We need a compact four-axis SCARA arm with a small vacuum hand, for light assembly benches. Our plants run the arms themselves and pay for every repair, so worn parts must be replaceable at the bench. The arm moves flat parts between trays and a slide station; a part must not turn in the hand.

Each arm goes on a 24 x 18 inch perforated plate with 1/4-20 threads on a 1 inch grid. The slide's loading point lies 225 mm left and 97 mm forward of the plate's centre, 124 mm above its surface. The room is dry, at 5 to 40 °C. A separate controller runs on single-phase 200 to 240 V. Plant vacuum is 0.6 bar below atmosphere.

| Need | Target or limit |
|---|---|
| Volume | 1,500 a year |
| Reach from the main axis | 350 mm |
| Vertical stroke | 150 mm |
| Pick heights above the plate | 50 to 160 mm |
| Swing at full reach | at least 250° |
| Payload at the tool shaft, hand included | 3 kg |
| Downward press force at the tool shaft | 150 N |
| Horizontal tool speed at full reach | at least 3.5 m/s |
| Vertical speed; tool rotation | 1.1 m/s; 3,000°/s |
| Repeatability | ±0.02 mm |
| Part held by the vacuum hand | up to 0.2 kg |
| Power loss | the load must not sink |
| Lines from the arm's rear to near the tool | 15 signals; two 6 mm and one 4 mm air line, vacuum included |
| Arm mass without cables, for lifting by hand | at most 16 kg |
| Height above the plate | at most 850 mm |
| Belt change, at the bench with hand tools | within 2 hours |
| Build cost of the arm | at most €4,500 |

The designer's answer:

**What the bench asks**

The worst static case is the 150 N press at full reach. It tilts the shoulder with 150 × 0.35 = 53 N·m and the elbow with 150 × 0.13 = 20 N·m. The worst drive case is swinging 3 kg at 350 mm.

The pick heights set the mounting height. The robot stands 166 mm above the plate, so the cups sweep from 34 to 184 mm above it. A 12 mm plate on four posts, screwed into the grid's 1/4-20 threads, with rod clamps gives that height, and the clamps allow it to be adjusted.

**Two unequal links, and a lift at the tool**

Reach is split into 220 and 130 mm. Two links of 175 mm would leave a smaller dead zone, but the payload's inertia about the elbow would rise from 3 × 0.13² = 0.05 to 0.09 kg·m². With the elbow at 142° the chosen links reach in to 142 mm. The loading point is 193 mm from the main axis.

Lifting the whole arm on a column would move about 7 kg of links with every pick. Instead, a 16 mm hollow shaft slides through the end of the forearm. One rotary nut turns on its screw groove and another on its straight grooves, so lift and rotation share one shaft.

**Shoulder and elbow drives**

Repeatability calls for reducers without backlash, so both joints use strain wave units with crossed roller bearings.

- Shoulder: a 200 W motor on a size 20, 80:1 unit. 460°/s needs 460/6 × 80 = 6,130 rpm, and the motor allows 6,500. The joint is rated at 34 N·m, with 74 N·m peak.
- Elbow: a 150 W motor on a size 17, 50:1 unit. 680°/s needs 5,670 rpm. The joint is rated at 16 N·m, with 34 N·m peak.

Links and payload come to about 0.8 kg·m² at the shoulder, an estimate. The peak torque then gives 74/0.8 = 93 rad/s², before the rotor's own inertia is counted.

Urethane sleeves meet M8 screw heads as end stops. A runaway at 8 rad/s carries ½ × 0.8 × 8² = 26 J, more than they take undamaged. After such a hit, sleeve, screws and reducer are inspected and renewed. Even spoiled, the stops must halt the arm at the end of its swing, so screws, threads and sleeves have to be sized for the 26 J plus the rotor's energy and the motor's push, and tested at full speed with 3 kg; larger ones may cost some swing.

**Lift and roll in one forearm**

The lift motor drives the screw nut by a belt, 30 to 42 teeth, on a 16 mm lead. Pressing with 150 N takes 150 × 0.016/(2π × 1.4) = 0.27 N·m, against 0.48 N·m rated for 150 W at 3,000 rpm.

The screw nut must also turn with the roll, or the shaft would climb. Full lift and roll speed together need (4,125 + 500) × 1.4 = 6,475 rpm, just inside the limit.

Roll is geared 9.6:1. In one stage, an 18-tooth pinion would need a wheel of 173 teeth, 165 mm across, in a forearm 116 mm wide. Two stages fit: 20 to 64 teeth, then 18 to 54. At the 8 N·m peak the belts pull 87 and 310 N. The countershaft's two bearings stand 25 mm apart on either side of the second belt's pinion.

Both motors stand on 5 mm aluminium plates screwed to cast ribs, which carry their heat out under a cover without vents. The plates and the countershaft housing slide in slots, so each belt has its own adjustment.

**Structure at 1,500 a year**

The cost aim decides the processes. This volume pays for dies and a cover mould, but not for stamping tools.

- Base and forearm frame: A356, gravity die cast and milled. The base is open at the top and rear, so its die draws straight.
- First arm: A356, sand cast, with a core for its closed hollow of 60 x 20 mm. The arm is 36 mm deep.
- Cover: moulded ABS, 2.5 mm thick.
- Motor plates and screw nut support: laser-cut 6061. Panels, legs and the harness bracket: laser-cut sheet, bent where needed.
- Nut pulleys and countershaft wheel: turned from toothed 6061 bar.

Elbow, lift and roll share one 150 W motor size, which also shortens the operator's spares list. Motors, reducers, screw-spline, belts, bearings, fittings and connectors are bought.

**Cables that swing with the arm**

The harness is about 20 mm thick. The motors' shafts occupy the joint axes, so it can't pass through these reducers. It climbs a bent steel riser instead and crosses in a corrugated conduit. Both ends of the conduit stand on joint axes, 220 mm apart at every arm angle, so the arch keeps its shape. Swivels let it turn, and ties at both ends keep pull off the plugs.

A panel on the forearm carries the 15-pole socket, three air fittings, the lamp and the brake release. Vacuum loops from it into the shaft's 11 mm bore.

**The hand**

Two cups 27 mm apart keep a part from turning. Their lips are 10 mm across inside, so they hold 2 × π × 5² × 0.06 = 9.4 N. A 0.2 kg part weighs 2.0 N, which gives a factor of 4.7. Lips of 6 mm would hold 2 × π × 3² × 0.06 = 3.4 N, and that factor of 1.7 is under the 2 that vacuum handling asks at the least. The larger cups need a flat of 39 x 12 mm on the part.

With half of the 9.4 N in reserve and a friction of 0.5, an assumption, the heaviest part bears (4.7/0.2 − 9.8) × 0.5 = 6.9 m/s² sideways. The controller limits it to 6 m/s². On the arc at full reach that allows √(6 × 0.35) = 1.4 m/s.

That leaves next to nothing for the lift's own acceleration, so with such a part the controller lifts and swings one after the other. With the arm at rest the part bears 4.7/0.2 − 9.8 = 13.7 m/s² upward, and the controller limits the lift to 12 m/s². Reaching 1.1 m/s and stopping then takes 1.1²/12 = 0.10 m of the stroke. The roll's starts and stops twist the part against the cups' friction; their limit depends on the part's size, and is still to be set and tested.

**Assembly and service**

1. Bolt the base to its raised plate, on a dowel and a diamond pin.
2. Lower in the shoulder flange, with motor and reducer already on it.
3. Fit the first arm with the elbow drive, then the forearm frame with the spline nut.
4. Fit countershaft, roll unit and lift unit, each with its belt looped on.
5. Lower in the shaft with its screw nut and support, which two dowels put on the spline nut's axis.
6. Add panel, cover, riser and harness, then the rear plate and the hand.

The cover slides up along the conduit. The rear plate swings aside on its cable loops, and the encoder cell behind it lifts out by hand. The lift belt and the second roll belt encircle the shaft, so renewing either means clearing away cover and panel, taking off the hand and the lower stop collar, and lifting the shaft unit out; for the second roll belt both motor units must come out and the countershaft apart too. That is the price of the coaxial layout; the dowels restore the alignment.

**Check against the brief**

- Reach: met, 220 + 130 = 350 mm. Stroke: met, 150 mm, with 6.7 and 9.6 mm to the stops.
- Pick heights: met, 34 to 184 mm against 50 to 160 mm.
- Swing: met, 280° at full reach against 250°. With the shoulder past 105° and the elbow past 120° the same way, hand and nose would hit base and riser, so the controller bars that corner.
- Payload, 3 kg: to be tested. The hand takes about 0.45 kg of it.
- Press force: the motor has the torque; the reducers' bearings under 53 and 20 N·m, and the grip of the rod clamps, are to be tested. The hand's sprung cups can't pass on 150 N, so pressing needs its own tool on the shaft.
- Speeds: met by motor speed. Horizontal is 8.03 × 0.35 + 11.9 × 0.13 = 4.4 m/s against 3.5 m/s; vertical is 1.1 m/s; rotation is 3,000°/s. With a 0.2 kg part in the vacuum hand, the controller keeps to 1.4 m/s at full reach. That misses 3.5 m/s; the buyer must be asked whether it is needed with a part in the hand, which would take a stronger grip.
- Repeatability: to be tested.
- Room at 5 to 40 °C: not shown. The closed cover holds air hotter than the room, so the motors' rating at that heat must be worked out, then tested.
- Vacuum hold: met at rest, 9.4 N against 2.0 N; in motion, within the controller's limits, to be tested. The roll's limit, which keeps a part from turning in the hand, is still to be set.
- Power loss: not met yet. The 0.5 N·m brake holds the screw nut against 275 N, but the roll has no brake. A 3 kg load tries to spin the shaft down through the held nut with 0.075 N·m, or 0.008 N·m at the roll motor, and only friction resists. Friction is no safeguard for a hand under the load, so the roll motor must have the lift motor's brake as well. That makes it 27 mm longer, so panel, cover, riser and tube guide must rise by as much to leave the air lines room to bend, and the 24 V supply must feed a second brake. The leads under the panel have to be laid anew past the longer motor.
- Lines: met, 15 signals, two 6 mm and one 4 mm. The hand uses one 6 mm line.
- Mass: met at an estimated 14 kg, and 0.2 kg more with the roll brake, against 16 kg. Height: met, 749 mm at the conduit's crown, and 776 mm once it rises for the roll brake, against 850 mm.
- Belt change within 2 hours: to be tested.
- Other worn parts: cups pull off, and bearings, nuts, motors and reducers come out in the reverse of assembly; to be tried at the bench.
- Volume: dies, mould and laser cutting suit 1,500 a year; the capacity of suppliers and assembly has still to be worked out.
- Cost: not costed; quotes and assembly hours must be added up against €4,500 before release. Cast structure, moulded cover, laser-cut plates and the shared motor size serve it.

**Sinking shaft, runaway arm**

The model that follows still has the unbraked roll motor and the unproven end stops. Both hold up the arm's release.

design.py (build123d, millimetres) builds the pieces and their assembly, and ends with product, the parts list, where each made piece names the folder of its shop programs. Its other words: bodies: what moves as one, the first standing still; joins: how the copies of a body hold; joints: a tree, each at 0 in the pose drawn; stops: copies that meet at the end of a range; loops: pins that close a linkage; couples: gears, screws, belts and cables; cables: drawn only; order: each copy with the way it comes from, and how far; show: about six seconds of the product at work; stands: false if it is held, hung or bolted down; mounted: what a wall, door or bench holds; yearly: how many are made in a year; spec: the ratings, loads, sizes and flows of such a product; drives: what moves each axis; tools: tool points with their payload; unit: two parts of one bought reducer or screw. Part 1 of 4:

FILE: design.py
"""Four-axis SCARA arm: 350 reach, 150 stroke, with a vacuum hand, on a riser over a perforated plate."""
import math
from functools import cache

from build123d import *


# Skeleton. Heights are from the robot's mounting face; each link's x points from its axis to the next, the base's to the rear.
J1_AT = (-174, 89)  # on the perforated plate
MOUNT_Z = 179
LINK_1, LINK_2, STROKE = 220, 130, 150
J1_POSE, J2_POSE, J4_POSE_TEETH = 94, -22, 3  # degrees, degrees, and teeth of the roll pulley
# The controller bars J1 past 105 with J2 past 120 the same way, on both sides, where hand and nose would meet base and riser;
# beside the base it also keeps the lowered hand off the foot and the riser plate
J1_RANGE, J2_RANGE, J4_RANGE = 140, 142, 360
J1_HARD_STOP, J2_HARD_STOP = 144, 145.8  # with the buffers squeezed
STOP_ABOVE, STOP_BELOW = 6.7, 9.6  # overtravel of the shaft
PITCH = {3: 0.5, 4: 0.7, 5: 0.8, 6: 1, 8: 1.25}  # ISO metric coarse
CLEAR = {3: 3.4, 4: 4.5, 5: 5.5, 6: 6.6, 8: 9}  # ISO 273 medium
COUNTERBORE = {3: 6.5, 4: 8, 5: 10}
CLINCH_HOLE = {3: 4.2, 4: 5.4}  # for self-clinching nuts
LEAD_IN = 0.5
EDGE_BREAK = 0.4  # on cut edges that a hand meets
STOCK = 1.5  # left on castings for machining

# Base
BASE_FRONT, BASE_REAR, BASE_W, BASE_CORNER = -54, 115, 101, 20
BASE_H, BASE_WALL, BASE_DRAFT, ROOT_R = 121, 7, 1, 1.5
FOOT_W, FOOT_T, FOOT_CORNER = 140, 10, 8
BOLT_SQUARE, BOLT_FRONT, BOLT_MIDDLE = 120, -26, 46  # four M8 on 120 x 120, and two between
FOOT_BOLTS = [(x, s * BOLT_SQUARE / 2) for x in (BOLT_FRONT, BOLT_MIDDLE, BOLT_FRONT + BOLT_SQUARE) for s in (-1, 1)]
FOOT_PIN_D, FOOT_PINS = 6, [(-13, s * BOLT_SQUARE / 2) for s in (-1, 1)]
DIAMOND_SHANK_D, DIAMOND_SUNK, DIAMOND_PLAY, DIAMOND_LAND, DIAMOND_WAIST = 8, 8.5, 0.03, 1.5, 4.5  # the second locating pin
FLANGE_T = 8
DECK_Z = BASE_H + FLANGE_T
FLANGE_SCREWS = [(x, s * y) for x, y in ((-42, 39), (38, 42)) for s in (-1, 1)]
FLANGE_REAR_SCREWS = [(96, s * 44) for s in (-1, 1)]
FLANGE_DOWEL_D, FLANGE_DOWELS = 4, [(87, s * 44) for s in (-1, 1)]
BASE_BOSS_D, REAR_POST_X, REAR_POST_Y = 12, 81, 39
REAR_T, REAR_LOW = 2, 3
REAR_SCREW_Y, REAR_SCREW_Z = 44.5, (12, 64, 77)
REAR_TOP_SCREW_Z = BASE_H + FLANGE_T / 2
REAR_SCREWS = [(s * REAR_SCREW_Y, z) for z in (*REAR_SCREW_Z, REAR_TOP_SCREW_Z) for s in (-1, 1)]
REAR_AIR = [(-24, 82), (-2, 82), (-24, 106)]  # y, z: two for 6 mm tube, one for 4 mm
REAR_BLIND, REAR_DSUB, SIGNAL_GLAND, POWER_GLAND = (-2, 105), (27, 95), (-18, 32), (17, 50)
AIR_TUBES, AIR_THREAD, AIR_FLATS = (6, 6, 4), {6: 14, 4: 12}, {6: 17, 4: 14}  # push-in bulkhead unions, M14 x 1 and M12 x 1
BLIND_HOLE, SIGNAL_THREAD, POWER_THREAD = 16.2, 20, 25
DSUB_CUT, DSUB_PITCH, DSUB_SLOT = (28.8, 11.4), 33.3, 3.2  # IEC 60807 D-sub, shell size A, mounted from behind
BOARD_L, BOARD_W, BOARD_T, BOARD_AT, BOARD_LIFT = 52, 52, 1.6, (72, -10), 15
BOARD_HOLES = [(i * 22, k * 22) for i in (-1, 1) for k in (-1, 1)]
CELL_D, CELL_L, CELL_AT = 17, 33.5, (-8.5, 1)  # ER17330, on the board
ENCODER_HEADERS, SIGNAL_HEADER, CELL_HEADER, HEADER_H = [(12, y) for y in (15, 9, 3)] + [(-21.8, -10.4)], (12, -4.5), (CELL_AT[0], -22.5), 7  # on the board
CLIP_W, CLIP_WALL, CLIP_FOOT, CLIP_SEAT, CLIP_MOUTH = 10, 1.5, 5.5, 3.3, 15.5  # the cell's open clip, with its screw sunk well below the cell
BOARD_POSTS = [(BOARD_AT[0] + x, BOARD_AT[1] + y) for x, y in BOARD_HOLES]
POWER_BLOCK_AT, POWER_BLOCK_PITCH, EARTH_AT = (66, 27), 38, (-34, 0)
POWER_BLOCK_SCREWS = [(POWER_BLOCK_AT[0] + s * POWER_BLOCK_PITCH / 2, POWER_BLOCK_AT[1]) for s in (-1, 1)]
BUNDLE_R, TIE_T, TIE_W = 9.9, 1, 3.6  # the harness and its ties
ANCHOR_T, ANCHOR_W, ANCHOR_REACH, ANCHOR_DROP, ANCHOR_NECK_W, ANCHOR_NECK = 1.5, 18, 26, 15, 8, (6.5, 11.5)  # the harness bracket
ANCHOR_HOLES = [(s * 5, 21) for s in (-1, 1)]

# Riser and conduit
RISER_X, RISER_D, RISER_WALL = 96, 28, 1.5
RISER_BEND_Z, RISER_BEND_R, RISER_BEND = 197, 200, 45
RISER_FOOT, RISER_FOOT_T = (38, 52), 4
RISER_SCREWS = [(RISER_X + i * 13, k * 20) for i in (-1, 1) for k in (-1, 1)]
ANCHOR_SCREWS = [(RISER_X + x, y) for x, y in ANCHOR_HOLES]
TOP_Z = 394.2  # of the forearm and of the riser's head
HEAD_FRONT, HEAD_REAR, HEAD_W, HEAD_T, HEAD_SCREW_X = -27, 36, 34, 14, 30
HEAD_Z = TOP_Z - HEAD_T
CONDUIT_D, CONDUIT_ROOT, CONDUIT_BORE, CONDUIT_PITCH = 28.5, 25, 23, 4.5  # corrugated conduit NW 23
CONDUIT_CROWN, CONDUIT_SPRING = 583, 444  # the arch rises from this height
SWIVEL_THREAD, SWIVEL_BORE, SWIVEL_H, SWIVEL_SOCKET = 25, 21, 27, 14  # M25 x 1.5
SWIVEL_STUD, SWIVEL_FLOOR = HEAD_T, SWIVEL_H - SWIVEL_SOCKET  # the long stud lines the whole thread of the riser's head

# Servo motors, each with a shoulder, a DIN 6885 key and a tapped end on its shaft
MOTOR_200 = dict(side=60, length=92, brake=0, pilot=50, circle=70, holes=(45, 135, 225, 315), shaft=14, shoulder=17, key=5, key_out=2, tap=5, washer=20)
MOTOR_150 = dict(side=40, length=88, brake=0, pilot=30, circle=46, holes=(45, 225), shaft=8, shoulder=11, key=3, key_out=1.2, tap=3, washer=12)
MOTOR_150_BRAKED = {**MOTOR_150, "length": 115, "brake": 27}
MOTOR_SHAFT_L, MOTOR_SHOULDER, MOTOR_KEY_L, MOTOR_TAP_L, MOTOR_FLANGE_T, PILOT_H, ENCODER_L = 25, 6, 14, 10, 5, 3, 22
HUB_PROUD, END_WASHER_T = 0.5, 1.5  # a hub stands proud of its shaft, so the end screw clamps it to the shoulder
HUB_END = MOTOR_SHAFT_L + HUB_PROUD

# Strain wave units, from the mounting face toward the output: flange, housing, output
UNIT_20 = dict(ratio=80, od=90, flange=10, circle=81, turn=22.5, spigot=56, pitch=50.8, housing=72, top=31, output=56, length=35, out_circle=42, out_screw=5, cup=23.5, hub=26)
UNIT_17 = dict(ratio=50, od=80, flange=7, circle=72, turn=0, spigot=48, pitch=43.2, housing=63, top=25, output=48, length=29, out_circle=36, out_screw=4, cup=17.5, hub=18)
SPIGOT_H, SEAT_DEPTH = 3, 3.3
RING_CORD, RING_SQUEEZED, RING_ROOM = 1.5, 1.2, 1.9  # O-rings in corner steps

# First arm
ARM_Z, ARM_H = 143, 36
ARM_TOP = ARM_Z + ARM_H
ARM_R1, ARM_R2, ARM_W, ARM_BLEND, ARM_DRAFT = 46, 40, 74, 40, 1
SCALLOP_FROM, SCALLOP_TO, SCALLOP_DEPTH, SCALLOP_LEAN = 42, 190, 6, 27
ARM_ROOM = dict(x=(44, 181), w=60, z=(149, 169))  # cored hollow
ARM_WEB, ARM_GAP, ARM_PILOT = 7, 1.5, 2.5  # round the reducers
J1_WELL_D, J2_WELL_D, J2_CORE_HOLE = 60, 50, 24  # for the output screws, and where the core is propped
CAP_T, CAP_SUNK, J1_CAP_D, J2_CAP_D = 3, 2, 88, 72
J1_CAP_SCREWS, J2_CAP_SCREWS = [(0, s * 37) for s in (-1, 1)], [(0, s * 30.5) for s in (-1, 1)]
STOP_R, STOP_HEAD_D, STOP_HEAD_H = 52, 13, 8  # M8 cap screws
BUFFER_R, BUFFER_D, BUFFER_GAP, BUFFER_GIVE, BUFFER_THREAD = 57, 22, 2.5, 2.5, 16  # a urethane sleeve on the head of an M8 screw, seated on a boss
STOP_ANGLE = math.degrees(math.acos((STOP_R**2 + BUFFER_R**2 - ((STOP_HEAD_D + BUFFER_D) / 2 - BUFFER_GIVE) ** 2) / (2 * STOP_R * BUFFER_R)))
J1_BUFFER_Z, J2_BUFFER_Z = (z + BUFFER_GAP + STOP_HEAD_H for z in (DECK_Z, ARM_TOP))

# Forearm frame
FORE_Z, SEAM_Z, REAR_SEAM_Z, REAR_SEAM_X = 199.5, 253, 260, 44
NOSE_R, FORE_HALF, FRAME_REAR_R, COVER_REAR_R = 42.5, 55, 48.5, 46.5
FRAME_WALL, FRAME_DRAFT, FRAME_BEVEL, FRAME_FLOOR = 4, 1, 7, 5
FORE_W, PAD_X, PAD_R = 116, 55, 20
FLOOR_Z = 206  # machined pads inside
ELBOW_Z, ELBOW_BOSS_R = 187, 40
BAND_R, BAND_Z, CONE_Z, SNOUT_R, SNOUT_Z, SNOUT_BORE = 39, 192, 183, 21, 168, 34
ADAPTER_D, ADAPTER_T, ADAPTER_SCREWS = 64, 14, [(i * 24, k * 15) for i in (-1, 1) for k in (-1, 1)]
LIFT_SEATS, ROLL_SEATS, SEAT_D = [(15, -39), (73, -42), (88, 42)], [(15, 39), (73, 35.5), (73, 45)], 9.6  # cast ribs that carry the motor plates and take their heat
SUPPORT_SCREWS = [(x, s * y) for x, y in ((154, 24), (106, 36.5)) for s in (-1, 1)]
SUPPORT_DOWEL_D, SUPPORT_DOWELS = 4, [(140, s * 32.5) for s in (-1, 1)]  # put the screw nut on the spline nut's axis
COVER_SCREWS = [(122, s * 39.5) for s in (-1, 1)]
LEG_SCREWS = [(x, s * y) for s in (-1, 1) for x, y in ((-20, 34.5), (-10.5, 38.5))]
FRAME_BOSS_D, RING_PAD_D, NUT_PAD_D, RING_SPOT_D, ACCESSORY_Z, ACCESSORY_SPOT_D = 9, 82, 56, 9, 208, 6
ACCESSORY_M5, ACCESSORY_M3 = [(48, s * 32) for s in (-1, 1)], [(LINK_2, s * 31) for s in (-1, 1)]

# Cover and user panel
COVER_WALL, COVER_DRAFT, COVER_EDGE, COVER_BROW = 2.5, 3, 5, 12
COVER_INSIDE_R = COVER_WALL / 2  # where its walls meet
GATE_W, GATE_POCKET, GATE_POCKET_OUT = 5, (12, 6, 0.8), 0.3  # the cover's gate lies under its rim, over a pocket behind the frame's right pad
GATE_POCKET_AT = (PAD_X, GATE_POCKET[1] / 2 - FORE_HALF - GATE_POCKET_OUT)
PANEL_T = 2
PANEL_TOP = TOP_Z - COVER_WALL  # the panel lies under the cover's window, so the cover lifts off along the conduit
PANEL_Z = PANEL_TOP - PANEL_T
SLOPE_TOP_X, SLOPE_ANGLE = 89, 42
TOWER_R, TOWER_NECK, TOWER_STEP, TOWER_STEP_Z, TOWER_HOLE, TOWER_BLEND = 22.5, 27, 0.6, 386, 34, 3
SCOOP_R, SCOOP_Y, SCOOP_FLOOR, SCOOP_DRAFT, SCOOP_BLEND = 9, 43.5, 3.5, 1, 2
PANEL_REAR_R, PANEL_FRONT, PANEL_HALF, PANEL_LAP, PANEL_FLARE, WINDOW_HALF = 26, 84, 38.5, 5, 30, 30
TOP_SCREW_Y = 34
TOP_SCREWS = [(x, s * TOP_SCREW_Y) for x in (20, 42) for s in (-1, 1)]
PILLAR_AT, PANEL_TONGUE_W = (97, 0), 14  # the panel's third leg
LEG_TOP_SCREWS = [(31, s * TOP_SCREW_Y) for s in (-1, 1)]
PANEL_SCREWS = LEG_TOP_SCREWS + [PILLAR_AT]
PANEL_AIR = [(69, 8.5), (46, 6), (57, 22.5)]  # two for 6 mm tube, one for 4 mm
LAMP_AT, LAMP_THREAD, BUTTON_AT, BUTTON_THREAD, PANEL_DSUB = (68, -14), 16, (45, -15), 12, (27, 0)
LEG_T, LEG_Y, LEG_TOP, LEG_EARTH_X, LEG_EARTH_Z = 2, 24, PANEL_Z, -6, 290
LEG_FOOT, LEG_FLANGE = [(-24.5, 30), (-24.5, 36), (-21, 38.5), (-12, 42.5), (-6, 42.5), (-6, 30)], [(2, 30), (15, 39), (47, 39), (47, 30)]  # x, y, from rear to front
LEG_REAR, LEG_FRONT = [(LEG_FOOT[0][0], 300), (-12, 370), (LEG_FLANGE[0][0], 383)], [(LEG_FOOT[-1][0], 265), (5, 280), (5, 368), (14, 377), (LEG_FLANGE[-1][0], 377)]  # x, z of the web's edges

# Ball screw spline: 16 h7 shaft, 16 lead; nuts with 42 g6 rings and 54 flanges
SHAFT_D, SHAFT_BORE, SHAFT_LEAD, SHAFT_END_Z, SHAFT_TOP_Z, SHAFT_FREE = 16, 11, 16, 124, 460, 30
TOOL_FLAT, TOOL_FLAT_DEPTH = (10, 20), 1  # from the shaft's end
COLLAR_D, COLLAR_H, COLLAR_SCREW_X, COLLAR_SEAT, SLIT = 30, 10, 11, 4, 1.5
COLLAR_Z = SHAFT_END_Z + SHAFT_FREE
NUT_D, NUT_RING_D, NUT_FLANGE_D, NUT_FLANGE_T, NUT_CIRCLE, PULLEY_CIRCLE = 32.5, 42, 54, 4, 48, 25
SPLINE_NUT_L, SCREW_NUT_L, RING_SEAT_Z = 46.4, 38, 191
SPLINE_NUT_Z = COLLAR_Z + COLLAR_H + STOP_ABOVE
SCREW_NUT_Z = SHAFT_TOP_Z - COLLAR_H - STROKE - STOP_BELOW - SCREW_NUT_L
SUPPORT_T, SUPPORT_R, SUPPORT_ARM_W, SUPPORT_LOBE_D = 10, 29.5, 10, 12
PILLAR_D, PILLAR_STUD, PILLAR_FLATS, PILLAR_Z = 10, 9, 8, SEAM_Z + SUPPORT_T
PILLAR_L = PANEL_Z - PILLAR_Z

# Belt drives: belt width, teeth of the belt and of its two pulleys, height of its middle
LIFT_BELT = dict(width=9, teeth=95, small=30, large=42, z=247.4)
ROLL_BELT_1 = dict(width=9, teeth=77, small=20, large=64, z=235.2)
ROLL_BELT_2 = dict(width=15, teeth=69, small=18, large=54, z=221.3)
BELT_PITCH, BELT_LAND, BELT_BACK = 3, 0.38, 0.8  # 3GT; land and back are measured from the cords
GROOVE_DEPTH, GROOVE_ROOT_R, GROOVE_TIP_R, GROOVE_FLANK = 1.14, 0.85, 0.25, 10  # 3GT
MOTOR_Y, COUNTER_Y, MOTOR_FACE, PULLEY_FLANGE_T = 23, -5, 10, 0.8
PLATE_T, SLOT_PLAY = 5, 4
LIFT_PLATE = [(5.5, -44), (44, -49), (80, -49), (86, -10), (86, 22), (97, 35), (97, 48), (79, 50), (79, 29), (70, 15), (70, 1.5), (23, 1.5), (23, -30), (5.5, -30)]
ROLL_PLATE = [(5.5, 30), (23, 30), (23, 2.5), (64.5, 2.5), (79.5, 29), (79.5, 49.5), (44, 49.5), (5.5, 44)]
LIFT_MOTOR_Z, ROLL_MOTOR_Z = (belt["z"] + MOTOR_FACE / 2 + PULLEY_FLANGE_T + MOTOR_SHOULDER for belt in (LIFT_BELT, ROLL_BELT_1))
LIFT_PLATE_Z, ROLL_PLATE_Z = LIFT_MOTOR_Z - PLATE_T, ROLL_MOTOR_Z - PLATE_T
PULLEY_BORE, PULLEY_SKIRT_D, PULLEY_SKIRT_H, PULLEY_SPOT_D, PULLEY_SUNK = 17, 36, 5, 6, 3.5

# Countershaft: a bearing below its pinion and one above, inside the dished wheel
COUNTER_D, COUNTER_HEAD_D, COUNTER_HEAD_T, COUNTER_RECESS_D, PINION_L = 8, 10.5, 2, 16, 19
BEARING_D, BEARING_W, BEARING_FLANGE_D, BEARING_FLANGE_T, BEARING_FLOAT = 19, 6, 22, 1.5, 0.3  # F698; the upper one sets the shaft's height, the lower one floats
BEARINGS_Z = [FLOOR_Z, FLOOR_Z + BEARING_W + PINION_L]
HOUSING_W, HOUSING_BACK, HOUSING_FRONT, HOUSING_SPINE, HOUSING_FOOT_W, HOUSING_FOOT_T, HOUSING_CORNER, HOUSING_PLAY = 26, 19, 14, 8, 52, 5, 4, 3
HOUSING_HOLES, HOUSING_PAD_D = [(x, s * 20.5) for x in (-9, 6) for s in (-1, 1)], 11
WHEEL_Z, WHEEL_HUB_D, WHEEL_HUB_L, WHEEL_ROOM_D, WHEEL_WEB, WHEEL_CIRCLE, WHEEL_HOLE_D = BEARINGS_Z[1] + BEARING_W, 13, 12, 52, 2.5, 43, 6
KEY_W, KEY_L, KEY_DEPTH, KEY_OUT = 2, 10, 1.2, 1  # DIN 6885 A 2 x 2 x 10
KEYS_Z = [BEARINGS_Z[1] - PINION_L / 2, WHEEL_Z + (WHEEL_HUB_L - HUB_PROUD) / 2]

# Hand and tube guide
HUB_D, HUB_Z, HUB_TOP_Z, HUB_GROOVE_Z, HUB_GROOVE_D, HUB_SCREW = 35, 112, 160, 131, 31, (11.5, 141)
HUB_PORT_Z, HUB_FLAT_X, HUB_FLAT_H, HUB_PILOT_D, HUB_PILOT_H = 117.5, 16, 12, 16, 2
HUB_SCREWS = [(i * 11, k * 7) for i in (-1, 1) for k in (-1, 1)]
HUB_SLIT, HUB_SEAT, HUB_PASSAGE, DISC_RECESS = 2, 5, 2.5, 6
HUB_SET_Z = SHAFT_END_Z + sum(TOOL_FLAT) / 2  # a set screw on the shaft's flat
DISC_D, DISC_T, DISC_CIRCLE, DISC_HOLES, DISC_LOCK_Z = 76, 20, 63, 12, 15
STEM_Y, STEM_THREAD, STEM_BAR_Z, STEM_BAR, STEM_POST, STEM_SCREW_X = 13.5, 8, 53, (14, 42, 4), 10, 3.5
GUIDE_D, GUIDE_BORE, GUIDE_L, GUIDE_FLANGE_T, GUIDE_MOUTH_D, GUIDE_FLARE, GUIDE_CIRCLE = 16, 11, 68, 4, 22, 9, 24

# Riser under the robot and the perforated plate (24 x 18 x 1/2 inch, 1/4-20 on a 1 inch grid); heights from the floor
INCH = 25.4
TABLE_T, TABLE_COLUMNS, TABLE_ROWS, TABLE_PLUG_D = INCH / 2, 24, 18, 96
POSTS = [(x * INCH, y * INCH, turn) for x, turn in ((-0.5, 180), (-10.5, 0)) for y in (1.5, 5.5)]
SPACER_D, SPACER_H, ROD_D, ROD_L, ROD_CIRCLE = 50, 57, 25, 94, 38
RISER_PLATE, RISER_PLATE_T, RISER_PLATE_AT = (190, 170), 12, (-5.5 * INCH, 3.5 * INCH)
CLAMP_REACH, CLAMP_Z, BRACKET_LEG, BRACKET_W, BRACKET_T = 32, 76, 76, 70, 7
BRACKET_HOLES, BRACKET_SCREW_OUT, BRACKET_SCREW_DOWN = (-12.5, 12.5), 62, 38
TABLE_PINS = [(x * INCH, y * INCH) for x in (-1.5, 9.5) for y in (-8.5, -4.5)]
SLIDE_AT = (-8.5 * INCH, -4.5 * INCH)

ON_FACE = (Align.CENTER, Align.CENTER, Align.MIN)
UNDER_FACE = (Align.CENTER, Align.CENTER, Align.MAX)


def tan(degrees):
    return math.tan(math.radians(degrees))


def polar(radius, angle, centre=(0, 0)):
    return centre[0] + radius * math.cos(math.radians(angle)), centre[1] + radius * math.sin(math.radians(angle))


def heading(start, end):
    return math.degrees(math.atan2(end[1] - start[1], end[0] - start[0]))


def across(point):
    return point[0], -point[1]


def bolt_circle(diameter, count, start=0, centre=(0, 0)):
    return [polar(diameter / 2, start + 360 * k / count, centre) for k in range(count)]


def at(points, z):
    return Locations(*[(x, y, z) for x, y in points])


def from_below(points, z):
    return Locations(*[Location((x, y, z), (180, 0, 0)) for x, y in points])


def from_rear(points, x):
    return Locations(*[Location((x, y, z), (0, 90, 0)) for y, z in points])


def round_bar(d, low, high, mode=Mode.ADD):
    with Locations((0, 0, low)):
        Cylinder(d / 2, high - low, align=ON_FACE, mode=mode)


def block(x, y, z, mode=Mode.ADD):
    """A box between the limits x, y and z."""
    with Locations((min(x), min(y), min(z))):
        Box(*(abs(b - a) for a, b in (x, y, z)), align=Align.MIN, mode=mode)


def drafted_boss(d, low, high, draft):
    """d across at its free end (high), wider toward its root (low)."""
    root = d / 2 + abs(high - low) * tan(draft)
    with Locations((0, 0, min(low, high))):
        Cone(*((root, d / 2) if high > low else (d / 2, root)), abs(high - low), align=ON_FACE)


def drilled(d, depth):
    Cylinder(d / 2, depth, align=UNDER_FACE, mode=Mode.SUBTRACT)


def seat(d, depth):
    """A bored seat with its lead-in."""
    drilled(d, depth)
    Cone(d / 2, d / 2 + LEAD_IN, LEAD_IN, align=UNDER_FACE, mode=Mode.SUBTRACT)


def tapped(size, depth):
    """A blind thread; the tap drill goes three pitches deeper."""
    drilled(size, depth)
    drilled(size - PITCH[size], depth + 3 * PITCH[size])


def counterbored(size, depth, sunk):
    drilled(CLEAR[size], depth)
    drilled(COUNTERBORE[size], sunk)


def chamfered(profile):
    """The corners of a turned profile of (r, z) or (r, z, chamfer)."""
    corners = []
    for before, point, after in zip(profile[-1:] + profile[:-1], profile, profile[1:] + profile[:1]):
        for other in (before, after) if len(point) > 2 else ():
            share = point[2] / math.dist(point[:2], other[:2])
            corners.append(tuple(p + (o - p) * share for p, o in zip(point[:2], other[:2])))
        if len(point) == 2:
            corners.append(point)
    return corners


def half_section(profile):
    with BuildSketch(Plane.XZ) as section:
        Polygon(*chamfered(profile), align=None)
    return section.sketch


def pitch_radius(belt, wheel):
    return belt[wheel] * BELT_PITCH / (2 * math.pi)


def tip_radius(belt, wheel):
    return pitch_radius(belt, wheel) - BELT_LAND


def centre_distance(belt):
    small, large = pitch_radius(belt, "small"), pitch_radius(belt, "large")
    free = belt["teeth"] * BELT_PITCH - math.pi * (small + large)
    return (free + math.sqrt(free**2 - 8 * (large - small) ** 2)) / 4


def behind(driven, belt, y):
    """Where the small pulley stands on the line y, for the belt to be taut."""
    return driven[0] - math.sqrt(centre_distance(belt) ** 2 - (y - driven[1]) ** 2), y


SHAFT_AT = (LINK_2, 0)
LIFT_MOTOR_AT = behind(SHAFT_AT, LIFT_BELT, -MOTOR_Y)
COUNTER_AT = behind(SHAFT_AT, ROLL_BELT_2, COUNTER_Y)
ROLL_MOTOR_AT = behind(COUNTER_AT, ROLL_BELT_1, MOTOR_Y)
HOUSING_SCREWS = [(COUNTER_AT[0] + x, COUNTER_AT[1] + y) for x, y in HOUSING_HOLES]
J1_STOPS = [polar(STOP_R, 180 + s * (J1_HARD_STOP + STOP_ANGLE)) for s in (-1, 1)]
J2_STOPS = [polar(STOP_R, s * (J2_HARD_STOP + STOP_ANGLE), (LINK_1, 0)) for s in (-1, 1)]
J1_OUTPUT_Z, J2_OUTPUT_Z = DECK_Z + UNIT_20["length"], ELBOW_Z - UNIT_17["length"]
J1_RING_SCREWS, J2_RING_SCREWS = (bolt_circle(u["circle"], 8, u["turn"]) for u in (UNIT_20, UNIT_17))
J1_OUT_SCREWS, J2_OUT_SCREWS = bolt_circle(UNIT_20["out_circle"], 8), bolt_circle(UNIT_17["out_circle"], 8, 0, (LINK_1, 0))
NUT_SCREWS = bolt_circle(NUT_CIRCLE, 6, 0, SHAFT_AT)


def motor_holes(motor, centre=(0, 0), turn=0):
    return [polar(motor["circle"] / 2, a + turn, centre) for a in motor["holes"]]


# ---------------------------------------------------------------- base

def base_outline(inset, rear):
    """Square at the rear, with round front corners."""
    with BuildSketch() as outline:
        with Locations((BASE_FRONT + inset, 0)):
            Rectangle(rear - BASE_FRONT - inset, BASE_W - 2 * inset, align=(Align.MIN, Align.CENTER))
        fillet(outline.vertices().group_by(Axis.X)[0], BASE_CORNER - inset)
    return outline.sketch


@cache
def base_casting():
    """A U open to the top and the rear, on its foot; stock on the top, the sole and the rear."""
    high, rear, rise = BASE_H + STOCK, BASE_REAR + STOCK, BASE_H + STOCK - FOOT_T
    lean = rise * tan(BASE_DRAFT)
    with BuildSketch(Plane.XY.offset(FOOT_T)) as floor:
        add(base_outline(BASE_WALL + 2 * lean - 0.5, rear + 20))
        with Locations(*[(REAR_POST_X - lean, s * (REAR_POST_Y - lean + 10)) for s in (-1, 1)]):
            RectangleRounded(80, 20, 5, align=(Align.MIN, Align.CENTER), mode=Mode.SUBTRACT)
    with BuildSketch(Plane.XY.offset(-STOCK)) as sole:
        with Locations((BASE_FRONT - 1, 0)):
            RectangleRounded(rear + lean + 1.5 - BASE_FRONT, FOOT_W, FOOT_CORNER, align=(Align.MIN, Align.CENTER))
    with BuildPart() as margin:  # trims the foot and the root fillets to the foot's outline
        block((BASE_FRONT - 10, rear + 10), (-FOOT_W, FOOT_W), (-STOCK, FOOT_T + ROOT_R))
        extrude(sole.sketch, FOOT_T + STOCK + ROOT_R, taper=BASE_DRAFT, mode=Mode.SUBTRACT)
    with BuildPart() as casting:
        extrude(Plane.XY.offset(FOOT_T) * base_outline(-0.5, rear + lean), rise, taper=BASE_DRAFT)
        extrude(floor.sketch, rise, taper=-BASE_DRAFT, mode=Mode.SUBTRACT)
        block((BASE_FRONT - 10, rear + 10), (-FOOT_W, FOOT_W), (-STOCK, FOOT_T))
        roots = casting.edges().filter_by_position(Axis.Z, FOOT_T - 0.01, FOOT_T + 0.01)
        fillet([e for e in roots if BASE_FRONT - 5 < e.center().X < rear + 5 and abs(e.center().Y) < FOOT_W / 2], ROOT_R)
        add(margin.part, mode=Mode.SUBTRACT)
        with at(FLANGE_SCREWS, 0):
            drafted_boss(BASE_BOSS_D, FOOT_T, high, BASE_DRAFT)
    return casting.part


@cache
def make_base():
    with BuildPart() as base:
        add(base_casting())
        block((BASE_FRONT - 5, BASE_REAR), (-FOOT_W, FOOT_W), (0, BASE_H), Mode.INTERSECT)
        with at(FOOT_BOLTS, FOOT_T):
            drilled(CLEAR[8], FOOT_T)
        with at(FOOT_PINS, FOOT_T):
            drilled(FOOT_PIN_D, FOOT_T)
        with at(FLANGE_SCREWS, BASE_H):
            tapped(5, 11)
        with at(FLANGE_REAR_SCREWS, BASE_H):
            tapped(4, 10)
        with at(FLANGE_DOWELS, BASE_H):
            drilled(FLANGE_DOWEL_D - 0.02, 6)
            drilled(FLANGE_DOWEL_D - 0.2, 7)
        with from_rear(REAR_SCREWS[:-2], BASE_REAR):
            tapped(4, 8)
        with at([*BOARD_POSTS, *POWER_BLOCK_SCREWS], FOOT_T):
            drilled(3, FOOT_T)
        with at([EARTH_AT], FOOT_T):
            drilled(4, FOOT_T)
    return base.part


@cache
def make_shoulder_flange():
    """The base's top: it centres the reducer above and the motor below."""
    with BuildPart() as flange:
        extrude(base_outline(0, BASE_REAR), FLANGE_T)
        chamfer(flange.edges().filter_by(Plane.XY), EDGE_BREAK)
        with at([(0, 0)], FLANGE_T):
            drilled(MOTOR_200["pilot"], FLANGE_T)
            drilled(UNIT_20["spigot"], SEAT_DEPTH)
            seat(UNIT_20["spigot"] + 2 * RING_SQUEEZED, RING_ROOM)
        with from_below([(0, 0)], 0):
            seat(MOTOR_200["pilot"] + 2 * RING_SQUEEZED, RING_ROOM)
        with at(J1_RING_SCREWS + FLANGE_REAR_SCREWS, FLANGE_T):
            drilled(CLEAR[4], FLANGE_T)
        with at(FLANGE_SCREWS, FLANGE_T):
            counterbored(5, FLANGE_T, 5)
        with at(motor_holes(MOTOR_200) + RISER_SCREWS + ANCHOR_SCREWS, FLANGE_T):
            drilled(4, FLANGE_T)
        with at(FLANGE_DOWELS, FLANGE_T):
            drilled(FLANGE_DOWEL_D + 0.03, FLANGE_T)
        with at(J1_STOPS, FLANGE_T):
            drilled(8, FLANGE_T)
        with at([(RISER_X, 0)], FLANGE_T):
            drilled(RISER_D - 2 * RISER_WALL, FLANGE_T)
        with from_below([(RISER_X, 0)], 0):
            seat(RISER_D - 2 * RISER_WALL, LEAD_IN)  # no sharp edge on the harness
        with from_rear([(y, z - BASE_H) for y, z in REAR_SCREWS[-2:]], BASE_REAR):
            tapped(4, 8)
    return flange.part


def dsub_screws(centre):
    return [(centre[0], centre[1] + s * DSUB_PITCH / 2) for s in (-1, 1)]


def dsub_cut_out(centre):
    """The opening for the shell runs on into the screws' holes."""
    with Locations(centre):
        RectangleRounded(*DSUB_CUT, 2, rotation=90, mode=Mode.SUBTRACT)
        SlotCenterToCenter(DSUB_PITCH, DSUB_SLOT, rotation=90, mode=Mode.SUBTRACT)


def air_holes(places):
    return [([place], AIR_THREAD[tube] + 0.5) for place, tube in zip(places, AIR_TUBES)]


@cache
def make_connector_plate():
    """Lies flat here: x is the base's y, and y its height."""
    with BuildPart() as plate:
        with BuildSketch():
            with Locations((0, REAR_LOW)):
                RectangleRounded(BASE_W, DECK_Z - REAR_LOW, 1.5, align=(Align.CENTER, Align.MIN))
            holes = [(REAR_SCREWS, CLEAR[4]), *air_holes(REAR_AIR), ([REAR_BLIND], BLIND_HOLE), ([SIGNAL_GLAND], SIGNAL_THREAD + 0.4), ([POWER_GLAND], POWER_THREAD + 0.4)]
            for places, d in holes:
                with Locations(*places):
                    Circle(d / 2, mode=Mode.SUBTRACT)
            dsub_cut_out(REAR_DSUB)
        extrude(amount=REAR_T)
    return plate.part


@cache
def make_battery_board():
    with BuildPart() as board:
        with BuildSketch():
            Rectangle(BOARD_L, BOARD_W)
            with Locations(*BOARD_HOLES, CELL_AT):
                Circle(1.6, mode=Mode.SUBTRACT)
        extrude(amount=BOARD_T)
    return board.part


@cache
def make_harness_bracket():
    """An angle under the flange's cable way, with a neck for the tie that anchors the harness."""
    with BuildPart() as bracket:
        with BuildSketch(Plane.YZ):
            for inset, mode in ((0, Mode.ADD), (ANCHOR_T, Mode.SUBTRACT)):
                with Locations((BUNDLE_R + inset, -inset)):
                    RectangleRounded(40, 40, 2 * ANCHOR_T - inset, align=(Align.MIN, Align.MAX), mode=mode)
        extrude(amount=ANCHOR_W / 2, both=True)
        block((-ANCHOR_W, ANCHOR_W), (0, ANCHOR_REACH), (-ANCHOR_DROP, 0), Mode.INTERSECT)
        for s in (-1, 1):
            block((s * ANCHOR_NECK_W / 2, s * ANCHOR_W), (0, ANCHOR_REACH), [-z for z in ANCHOR_NECK], Mode.SUBTRACT)
        with at(ANCHOR_HOLES, 0):
            drilled(CLEAR[4], ANCHOR_T)
    return bracket.part


RISER_KNEE = polar(RISER_BEND_R, RISER_BEND, (RISER_X - RISER_BEND_R, RISER_BEND_Z))  # x, z where the bend ends
RISER_RUN = (HEAD_Z - RISER_KNEE[1]) / math.cos(math.radians(RISER_BEND)) + RISER_D / 2 * tan(RISER_BEND) + 1  # straight, before the mitre is cut


@cache
def make_riser_tube():
    with BuildPart() as tube:
        with BuildLine(Plane.XZ) as path:
            Line((RISER_X, DECK_Z), (RISER_X, RISER_BEND_Z))
            RadiusArc((RISER_X, RISER_BEND_Z), RISER_KNEE, -RISER_BEND_R)
            Line(RISER_KNEE, polar(RISER_RUN, 90 + RISER_BEND, RISER_KNEE))
        with BuildSketch(Plane.XY.offset(DECK_Z)):
            with Locations((RISER_X, 0)):
                Circle(RISER_D / 2)
                Circle(RISER_D / 2 - RISER_WALL, mode=Mode.SUBTRACT)
        sweep(path=path.line)
        split(bisect_by=Plane.XY.offset(HEAD_Z), keep=Keep.BOTTOM)
    return tube.part


@cache
def make_riser_foot():
    with BuildPart() as foot:
        with BuildSketch():
            RectangleRounded(*RISER_FOOT, 2)
            Circle(RISER_D / 2 + 0.15, mode=Mode.SUBTRACT)
            with Locations(*[(x - RISER_X, y) for x, y in RISER_SCREWS]):
                Circle(CLEAR[4] / 2, mode=Mode.SUBTRACT)
        extrude(amount=RISER_FOOT_T)
    return foot.part


@cache
def make_riser_head():
    """Closes the tube's mitre and takes the conduit's swivel on the J1 axis."""
    with BuildPart() as head:
        with BuildSketch():
            with Locations((HEAD_FRONT, 0)):
                RectangleRounded(HEAD_REAR - HEAD_FRONT, HEAD_W, 3, align=(Align.MIN, Align.CENTER))
        extrude(amount=HEAD_T)
        with at([(0, 0)], HEAD_T):
            drilled(SWIVEL_THREAD, HEAD_T)
        with at([(HEAD_SCREW_X, 0)], HEAD_T):
            drilled(4, HEAD_T)
    return head.part


# ---------------------------------------------------------------- first arm

def scallop_cutter(side):
    """A large cylinder, leaning outward, that bevels the middle of one top edge."""
    half = (SCALLOP_TO - SCALLOP_FROM) / 2
    radius = (half**2 + SCALLOP_DEPTH**2) / (2 * SCALLOP_DEPTH)
    edge = Location((SCALLOP_FROM + half, side * ARM_W / 2, ARM_TOP), (-side * SCALLOP_LEAN, 0, 0))
    with BuildPart() as cutter:
        with Locations(edge * Location((0, 0, radius - SCALLOP_DEPTH), (90, 0, 0))):
            Cylinder(radius, 50)
    return cutter.part


@cache
def arm_form():
    with BuildPart() as form:
        with BuildSketch(Plane.XY.offset(ARM_Z)) as plan:
            Circle(ARM_R1)
            with Locations((LINK_1, 0)):
                Circle(ARM_R2)
            Rectangle(LINK_1, ARM_W, align=(Align.MIN, Align.CENTER))
            fillet([v for v in plan.vertices() if abs(abs(v.Y) - ARM_W / 2) < 0.01], ARM_BLEND)
        extrude(amount=ARM_H, taper=ARM_DRAFT)
        for side in (-1, 1):
            add(scallop_cutter(side), mode=Mode.SUBTRACT)
        with Locations((BUFFER_R, 0)):
            drafted_boss(BUFFER_D, ARM_Z, J1_BUFFER_Z - STOCK, 5)
        fillet(form.edges(Select.LAST).filter_by(GeomType.CIRCLE).sort_by(Axis.Z)[-1], ROOT_R)
    return form.part


J1_POCKET_D, J2_POCKET_D = (u["housing"] + 2 * ARM_GAP for u in (UNIT_20, UNIT_17))


@cache
def arm_room():
    """The closed box section, with a neck into each reducer's pocket."""
    (x0, x1), (z0, z1) = ARM_ROOM["x"], ARM_ROOM["z"]
    with BuildPart() as necks:
        block((J1_POCKET_D / 2 - 8, x0 + 5), (-15, 15), (z0 + 0.5, J1_OUTPUT_Z - ARM_PILOT - 3))
        block((x1 - 5, LINK_1 - J2_POCKET_D / 2 + 8), (-12, 12), (J2_OUTPUT_Z + ARM_PILOT + 3, z1 + 3))
        fillet(necks.edges(), 2)
    with BuildPart() as room:
        block((x0, x1), (-ARM_ROOM["w"] / 2, ARM_ROOM["w"] / 2), (z0, z1))
        fillet(room.edges().filter_by(Axis.Z), 12)
        fillet(room.edges().group_by(Axis.Z)[0] + room.edges().group_by(Axis.Z)[-1], 3)
        add(necks.part)
        with at([(BUFFER_R, 0)], z0):  # a pad for the buffer's thread
            Cone(BUFFER_D / 2 - 1, BUFFER_D / 2 - 3, J1_BUFFER_Z + BUFFER_THREAD - z0, align=ON_FACE, mode=Mode.SUBTRACT)
    return room.part


@cache
def make_first_arm():
    with BuildPart() as arm:
        add(arm_form())
        add(arm_room(), mode=Mode.SUBTRACT)
        with from_below([(0, 0)], ARM_Z):
            drilled(J1_POCKET_D, J1_OUTPUT_Z - ARM_PILOT - ARM_Z)
        with from_below([(0, 0)], J1_OUTPUT_Z - ARM_PILOT):
            seat(UNIT_20["output"], ARM_PILOT)
        with at([(0, 0)], ARM_TOP):
            drilled(J1_CAP_D + 0.4, CAP_SUNK)
            drilled(J1_WELL_D, ARM_TOP - J1_OUTPUT_Z - ARM_WEB)
        with at(J1_OUT_SCREWS, J1_OUTPUT_Z + ARM_WEB):
            drilled(CLEAR[5], ARM_WEB)
        with at(J1_CAP_SCREWS, ARM_TOP - CAP_SUNK):
            tapped(3, 7)
        with at([(LINK_1, 0)], ARM_TOP):
            drilled(J2_POCKET_D, ARM_TOP - J2_OUTPUT_Z - ARM_PILOT)
        with at([(LINK_1, 0)], J2_OUTPUT_Z + ARM_PILOT):
            seat(UNIT_17["output"], ARM_PILOT)
        with from_below([(LINK_1, 0)], ARM_Z):
            drilled(J2_CAP_D + 0.4, CAP_SUNK)
            drilled(J2_WELL_D, J2_OUTPUT_Z - ARM_WEB - ARM_Z)
            drilled(J2_CORE_HOLE, ARM_H)
        with at(J2_OUT_SCREWS, J2_OUTPUT_Z):
            drilled(CLEAR[4], ARM_WEB)
        with from_below([(LINK_1 + x, y) for x, y in J2_CAP_SCREWS], ARM_Z + CAP_SUNK):
            tapped(3, 7)
        with at(J2_STOPS, ARM_TOP):
            drilled(8, ARM_TOP - ARM_ROOM["z"][1] + 3)
        with from_below([(BUFFER_R, 0)], J1_BUFFER_Z - STOCK):
            drilled(BUFFER_D + 2, STOCK)
            drilled(8, STOCK + BUFFER_THREAD)
    return arm.part


SINK_D = 6.8  # for ISO 10642 M3


def arm_cap(d, screws):
    with BuildPart() as cap:
        Cylinder(d / 2, CAP_T, align=ON_FACE)
        with at(screws, CAP_T):
            CounterSinkHole(CLEAR[3] / 2, SINK_D / 2, counter_sink_angle=90)
    return cap.part


@cache
def make_shoulder_cap():
    return arm_cap(J1_CAP_D, J1_CAP_SCREWS)


@cache
def make_elbow_cap():
    return arm_cap(J2_CAP_D, J2_CAP_SCREWS)


# ---------------------------------------------------------------- forearm frame and cover

def forearm_outline(rear, inset, z):
    """A round nose and a round rear, joined by two arcs that touch both."""
    low, high = FORE_HALF, 2000
    for _ in range(50):
        side = (low + high) / 2
        runs = [math.sqrt((side - r) ** 2 - (side - FORE_HALF) ** 2) for r in (rear, NOSE_R)]
        low, high = (side, high) if sum(runs) < LINK_2 else (low, side)
    back = polar(rear - inset, math.degrees(math.atan2(side - FORE_HALF, -runs[0])))
    front = polar(NOSE_R - inset, math.degrees(math.atan2(side - FORE_HALF, runs[1])), SHAFT_AT)
    with BuildSketch(Plane.XY.offset(z)) as outline:
        with BuildLine():
            ThreePointArc(back, (inset - rear, 0), across(back))
            ThreePointArc(across(back), (runs[0], inset - FORE_HALF), across(front))
            ThreePointArc(across(front), (LINK_2 + NOSE_R - inset, 0), front)
            ThreePointArc(front, (runs[0], FORE_HALF - inset), back)
        make_face()
    return outline.sketch


def tub(inset, low, bevel):
    """The frame's body from the seam down, with its bevelled lower edge."""
    with BuildPart() as form:
        extrude(forearm_outline(FRAME_REAR_R, inset, SEAM_Z), SEAM_Z - low, dir=(0, 0, -1), taper=FRAME_DRAFT)
        chamfer(form.edges().group_by(Axis.Z)[0], bevel)
    return form.part


FRAME_TOP_SCREWS = SUPPORT_SCREWS + COVER_SCREWS + LEG_SCREWS
SUPPORT_SEATS = SUPPORT_SCREWS + SUPPORT_DOWELS
LEG_BRIDGES = [tuple((a + b) / 2 for a, b in zip(*pair)) for pair in (LEG_SCREWS[:2], LEG_SCREWS[2:])]  # run each leg's two bosses into one pad
FACED_BOSSES = [(SUPPORT_SEATS, FRAME_BOSS_D, SEAM_Z), (LIFT_SEATS, SEAT_D, LIFT_PLATE_Z), (ROLL_SEATS, SEAT_D, ROLL_PLATE_Z)]  # places, diameter, top
SEAM_STEP = Plane(origin=(REAR_SEAM_X, 0, SEAM_Z), z_dir=(1, 0, 0.3))
ELBOW_CORE_Z, SNOUT_CORE_Z = 198, 195  # the bores are cast blind down to these heights, and are fed from outside
UNDERSIDE_THREADS = [(HOUSING_SCREWS, 4), (ACCESSORY_M5, 5)]  # places, size: their mouths lie open to the hand
DOWEL_SUNK, COUNTER_RECESS_Z = 6, FLOOR_Z - COUNTER_HEAD_T - 1


@cache
def frame_casting():
    """Parts at the seam; stock on the pads, the elbow's face and the two bores."""
    floor = FORE_Z + FRAME_FLOOR
    nose = NOSE_R - 0.2 - (SEAM_Z - FORE_Z) * tan(FRAME_DRAFT)
    with BuildPart() as lip:  # the raised rear of the wall
        extrude(forearm_outline(FRAME_REAR_R, 0, SEAM_Z), REAR_SEAM_Z - SEAM_Z, taper=FRAME_DRAFT)
        extrude(forearm_outline(FRAME_REAR_R, FRAME_WALL, SEAM_Z), REAR_SEAM_Z - SEAM_Z, taper=-FRAME_DRAFT, mode=Mode.SUBTRACT)
        split(bisect_by=SEAM_STEP, keep=Keep.BOTTOM)
    with BuildPart() as webs:  # tie the tall bosses to the wall
        for places, top in ((FRAME_TOP_SCREWS + LEG_BRIDGES + SUPPORT_DOWELS + LIFT_SEATS, SEAM_Z), (ROLL_SEATS[:2], ROLL_PLATE_Z - 1)):
            with BuildSketch(Plane.XY.offset(floor - 0.5)):
                for x, y in places:
                    with Locations(Location((x, y, 0), (0, 0, heading((min(max(x, 0), LINK_2), 0), (x, y))))):
                        Rectangle(20, FRAME_BOSS_D, align=(Align.MIN, Align.CENTER))
            extrude(amount=top - floor + 0.5, taper=FRAME_DRAFT)
        add(tub(FRAME_WALL / 2, FORE_Z + 2, FRAME_BEVEL - 2), mode=Mode.INTERSECT)
    with BuildPart() as steps:  # under the nose, with their edges broken
        for d, root, end, draft in ((2 * nose, FORE_Z + 2 * FRAME_BEVEL, FORE_Z, FRAME_DRAFT), (2 * BAND_R, FORE_Z, BAND_Z, 5)):
            drafted_boss(d, root, end, draft)
            chamfer(steps.edges().sort_by(Axis.Z)[0], EDGE_BREAK)
    with BuildPart() as casting:
        add(tub(0, FORE_Z, FRAME_BEVEL))
        with Locations(*[(PAD_X, s * (FORE_W / 2 - PAD_R), FORE_Z + FRAME_BEVEL + 1) for s in (-1, 1)]):
            Cone(PAD_R - 1, PAD_R, SEAM_Z - FORE_Z - FRAME_BEVEL - 1, align=ON_FACE)
        with at([SHAFT_AT], 0):
            add(steps.part)
            drafted_boss(2 * SNOUT_R + 2, BAND_Z, CONE_Z, 60)
            drafted_boss(2 * SNOUT_R, CONE_Z, SNOUT_Z - STOCK, 2)
        drafted_boss(2 * ELBOW_BOSS_R, FORE_Z + 4, ELBOW_Z - STOCK, 2)
        with Locations((BUFFER_R, 0)):
            drafted_boss(BUFFER_D, FORE_Z, J2_BUFFER_Z - STOCK, 5)
        add(tub(FRAME_WALL, floor, 3), mode=Mode.SUBTRACT)
        add([lip.part, webs.part])
        for places, d, top in (([(0, 0)], RING_PAD_D, FLOOR_Z + STOCK), ([SHAFT_AT], NUT_PAD_D, FLOOR_Z + STOCK), (HOUSING_SCREWS, HOUSING_PAD_D, FLOOR_Z + STOCK), (ACCESSORY_M5, FRAME_BOSS_D + 1, ACCESSORY_Z)):
            with at(places, 0):
                drafted_boss(d, floor - 0.5, top, 3)
        for places, d, top in [(places, d, top + STOCK) for places, d, top in FACED_BOSSES] + [(COVER_SCREWS + LEG_SCREWS + LEG_BRIDGES, FRAME_BOSS_D, SEAM_Z)]:
            with at(places, 0):
                drafted_boss(d, floor - 0.5, top, FRAME_DRAFT)
        for place, d, low in (((0, 0), ADAPTER_D, ELBOW_CORE_Z), (SHAFT_AT, SNOUT_BORE, SNOUT_CORE_Z)):
            with at([place], low):
                Cone(d / 2 - 2 * STOCK, d / 2 - STOCK, FLOOR_Z + STOCK - low, align=ON_FACE, mode=Mode.SUBTRACT)
    return casting.part

@cache
def make_forearm_frame():
    with BuildPart() as frame:
        add(frame_casting())
        for places, d, z in [(J2_RING_SCREWS, RING_SPOT_D, FLOOR_Z), ([SHAFT_AT], NUT_PAD_D + 1, FLOOR_Z), (HOUSING_SCREWS, HOUSING_PAD_D + 1, FLOOR_Z), *[(places, FRAME_BOSS_D + 1, top) for places, _, top in FACED_BOSSES]]:
            with at(places, z + STOCK):
                drilled(d, STOCK)
        for place, d, z in (((0, 0), 2 * ELBOW_BOSS_R, ELBOW_Z), ((BUFFER_R, 0), BUFFER_D, J2_BUFFER_Z), (SHAFT_AT, 2 * SNOUT_R, SNOUT_Z)):
            with at([place], z):
                drilled(d + 2, STOCK)
        with at([(0, 0)], FLOOR_Z + STOCK):
            seat(ADAPTER_D, FLOOR_Z + STOCK - ELBOW_Z)
        with at([SHAFT_AT], FLOOR_Z):
            seat(NUT_RING_D, FLOOR_Z - RING_SEAT_Z)
            drilled(SNOUT_BORE, FLOOR_Z - SNOUT_Z)
        with at(J2_RING_SCREWS, FLOOR_Z):
            drilled(CLEAR[4], FLOOR_Z - ELBOW_Z)
        with at(NUT_SCREWS, FLOOR_Z):
            tapped(3, 8)
        with at([COUNTER_AT], FLOOR_Z):
            drilled(COUNTER_RECESS_D, FLOOR_Z - COUNTER_RECESS_Z)
        with at(HOUSING_SCREWS, FLOOR_Z):
            drilled(4, FLOOR_Z - FORE_Z)
        with at(ACCESSORY_M5, ACCESSORY_Z):
            drilled(5, ACCESSORY_Z - FORE_Z)
        for places, top in ((FRAME_TOP_SCREWS, SEAM_Z), (LIFT_SEATS, LIFT_PLATE_Z), (ROLL_SEATS, ROLL_PLATE_Z)):
            with at(places, top):
                tapped(4, 10)
        with at(SUPPORT_DOWELS, SEAM_Z):
            drilled(SUPPORT_DOWEL_D - 0.02, DOWEL_SUNK)
            drilled(SUPPORT_DOWEL_D - 0.2, DOWEL_SUNK + 1)
        with from_below([(BUFFER_R, 0)], J2_BUFFER_Z):
            drilled(8, BUFFER_THREAD)
        for places, size in UNDERSIDE_THREADS:
            with from_below(places, FORE_Z):
                Cone(size / 2, size / 2 + EDGE_BREAK, EDGE_BREAK, align=UNDER_FACE, mode=Mode.SUBTRACT)
        with from_below(ACCESSORY_M3, CONE_Z):
            drilled(ACCESSORY_SPOT_D, BAND_Z - CONE_Z)
        with from_below(ACCESSORY_M3, BAND_Z):
            tapped(3, 8)
        with BuildSketch(Plane.XY.offset(SEAM_Z)):  # room for the vestige of the cover's gate
            with Locations(GATE_POCKET_AT):
                SlotOverall(*GATE_POCKET[:2])
        extrude(amount=-GATE_POCKET[2], mode=Mode.SUBTRACT)
        for d, z in ((SNOUT_BORE, SNOUT_Z), (2 * SNOUT_R, SNOUT_Z), (2 * ELBOW_BOSS_R, ELBOW_Z), (BUFFER_D, J2_BUFFER_Z)):
            rims = frame.edges().filter_by(GeomType.CIRCLE).filter_by_position(Axis.Z, z - 0.01, z + 0.01)
            chamfer(rims.sort_by(lambda rim: abs(2 * rim.radius - d))[0], EDGE_BREAK)
    return frame.part


def tower_outline(inset, z):
    """Round about the shaft, widening back into the cover."""
    flare = math.degrees(math.asin((TOWER_NECK - TOWER_R) / (LINK_2 - SLOPE_TOP_X)))
    touch = polar(TOWER_R - inset, 90 - flare, SHAFT_AT)
    root = polar(LINK_2 - SLOPE_TOP_X + 12, 180 - flare, touch)
    with BuildSketch(Plane.XY.offset(z)) as outline:
        with BuildLine():
            ThreePointArc(across(touch), (LINK_2 + TOWER_R - inset, 0), touch)
            Polyline(touch, root, across(root), across(touch))
        make_face()
    return outline.sketch


def tower_crown(wall):
    """The tower above its step; inside, its wall rounds into the top."""
    high = TOP_Z - TOWER_STEP_Z
    with BuildPart() as crown:
        extrude(tower_outline(wall + TOWER_STEP - high * tan(COVER_DRAFT), TOWER_STEP_Z - wall), high, taper=COVER_DRAFT)
        if wall:
            fillet(crown.edges().group_by(Axis.Z)[-1].sort_by(Axis.X)[1:], COVER_INSIDE_R)
    return crown.part


@cache
def cover_form(wall):
    """The cover's outside (wall = 0), or the room in it."""
    top, low = TOP_Z - wall, SEAM_Z + 40
    normal = Vector(math.sin(math.radians(SLOPE_ANGLE)), 0, math.cos(math.radians(SLOPE_ANGLE)))
    with BuildPart() as form:
        extrude(forearm_outline(COVER_REAR_R, wall, SEAM_Z), top - SEAM_Z, taper=COVER_DRAFT)
        split(bisect_by=Plane(Vector(SLOPE_TOP_X, 0, TOP_Z) - normal * wall, z_dir=normal), keep=Keep.BOTTOM)
        fillet(form.edges().filter_by(Axis.Y).sort_by(Axis.Z)[-1], COVER_BROW - wall)
        fillet([e for e in form.edges() if e.bounding_box().min.Z > low and not (e.geom_type == GeomType.LINE and abs(e.center().Y) < 0.01)], COVER_EDGE - wall)
        ledge = TOWER_STEP_Z - wall  # the tower's crown stands back by a small step, and its root blends into the slope
        extrude(tower_outline(wall - (top - low) * tan(COVER_DRAFT), low), ledge - low, taper=COVER_DRAFT)
        add(tower_crown(wall))
        slope = form.faces().filter_by(Axis((0, 0, 0), normal))[0]
        fillet(slope.edges().sort_by(lambda e: math.dist(tuple(e @ 0.5)[:2], SHAFT_AT))[:3], TOWER_BLEND + wall)
        for x, y in COVER_SCREWS:
            with Locations((x, math.copysign(SCOOP_Y, y), SEAM_Z + (0 if wall else SCOOP_FLOOR))):
                Cone(SCOOP_R + wall, SCOOP_R + wall + (top - SEAM_Z) * tan(SCOOP_DRAFT), top - SEAM_Z, align=ON_FACE, mode=Mode.SUBTRACT)
            fillet([e for e in form.edges(Select.NEW) if e.center().Z > low], COVER_INSIDE_R if wall else SCOOP_BLEND)
    return form.part


def panel_outline(inset, half):
    with BuildSketch() as outline:
        with BuildLine():
            touch = polar(PANEL_REAR_R - inset, 90 + PANEL_FLARE)
            ThreePointArc(touch, (inset - PANEL_REAR_R, 0), across(touch))
            shoulder = touch[0] + (half - touch[1]) / tan(PANEL_FLARE)
            FilletPolyline(touch, (shoulder, half), (PANEL_FRONT - inset, half), (PANEL_FRONT - inset, -half), (shoulder, -half), across(touch), radius=8)
        make_face()
    return outline.sketch


def seam_step():
    """Where the frame's raised rear takes the cover's place."""
    with BuildPart() as step:
        block((-80, REAR_SEAM_X + 5), (-90, 90), (SEAM_Z, REAR_SEAM_Z))
        split(bisect_by=SEAM_STEP, keep=Keep.BOTTOM)
    return step.part


@cache
def make_cover():
    with BuildPart() as cover:
        add(cover_form(0))
        add(cover_form(COVER_WALL), mode=Mode.SUBTRACT)
        add(seam_step(), mode=Mode.SUBTRACT)
        extrude(Plane.XY.offset(TOP_Z) * panel_outline(PANEL_LAP, WINDOW_HALF), -COVER_WALL, mode=Mode.SUBTRACT)
        with at([SHAFT_AT], TOP_Z):
            drilled(TOWER_HOLE, COVER_WALL)
        with at(TOP_SCREWS, TOP_Z):
            drilled(CLEAR[3], COVER_WALL)
        with at(COVER_SCREWS, SEAM_Z + SCOOP_FLOOR):
            Cone(CLEAR[4] / 2, CLEAR[4] / 2 + 0.1, SCOOP_FLOOR, align=UNDER_FACE, mode=Mode.SUBTRACT)
    return cover.part


@cache
def make_user_panel():
    with BuildPart() as panel:
        with BuildSketch():
            add(panel_outline(0, PANEL_HALF))
            SlotCenterPoint((PANEL_FRONT, 0), PILLAR_AT, PANEL_TONGUE_W)
            holes = [([(0, 0)], SWIVEL_THREAD + 0.4), (TOP_SCREWS, CLEAR[3]), *air_holes(PANEL_AIR), ([LAMP_AT], LAMP_THREAD + 0.2), ([BUTTON_AT], BUTTON_THREAD + 0.2)]
            for places, d in holes:
                with Locations(*places):
                    Circle(d / 2, mode=Mode.SUBTRACT)
            dsub_cut_out(PANEL_DSUB)
        extrude(amount=PANEL_T)
        with at(PANEL_SCREWS, PANEL_T):
            CounterSinkHole(CLEAR[3] / 2, SINK_D / 2, counter_sink_angle=90)
    return panel.part


def arch(share):
    """A point (x, 0, z) on the conduit's centre line and its direction, from the J1 axis (0) to the J2 axis (1)."""
    rise, angle = CONDUIT_CROWN - CONDUIT_D / 2 - CONDUIT_SPRING, math.pi * share
    way = Vector(LINK_1 / 2 * math.sin(angle), 0, rise * math.cos(angle)).normalized()
    return Vector(LINK_1 / 2 * (1 - math.cos(angle)), 0, CONDUIT_SPRING + rise * math.sin(angle)), way


@cache
def conduit():
    """Both ends stand on joint axes, so the arch keeps its shape and swings with the first arm."""
    with BuildLine() as line:
        Line((0, 0, TOP_Z + SWIVEL_FLOOR), arch(0)[0])
        Spline([arch(k / 24)[0] for k in range(25)], tangents=[(0, 0, 1), (0, 0, -1)])
        Line(arch(1)[0], (LINK_1, 0, PANEL_TOP + SWIVEL_FLOOR))
    path = line.wire()
    ribs = round(path.length / CONDUIT_PITCH)
    steps = [((k + part) / ribs, d) for k in range(ribs) for part, d in ((0, CONDUIT_D), (0.45, CONDUIT_D), (0.72, CONDUIT_ROOT))] + [(1, CONDUIT_D)]

    def ring(share, d):
        return Wire.make_circle(d / 2, Plane(path @ share, x_dir=(0, 1, 0), z_dir=path % share))

    with BuildPart() as tube:
        add(Solid.make_loft([ring(*step) for step in steps], ruled=True))
        add(Solid.make_loft([ring(k / 40, CONDUIT_BORE) for k in range(41)], ruled=True), mode=Mode.SUBTRACT)
    return tube.part


LEG_NUTS, LEG_FOOT_SCREWS = ([(x, y) for x, y in places if y > 0] for places in (TOP_SCREWS + LEG_TOP_SCREWS, LEG_SCREWS))
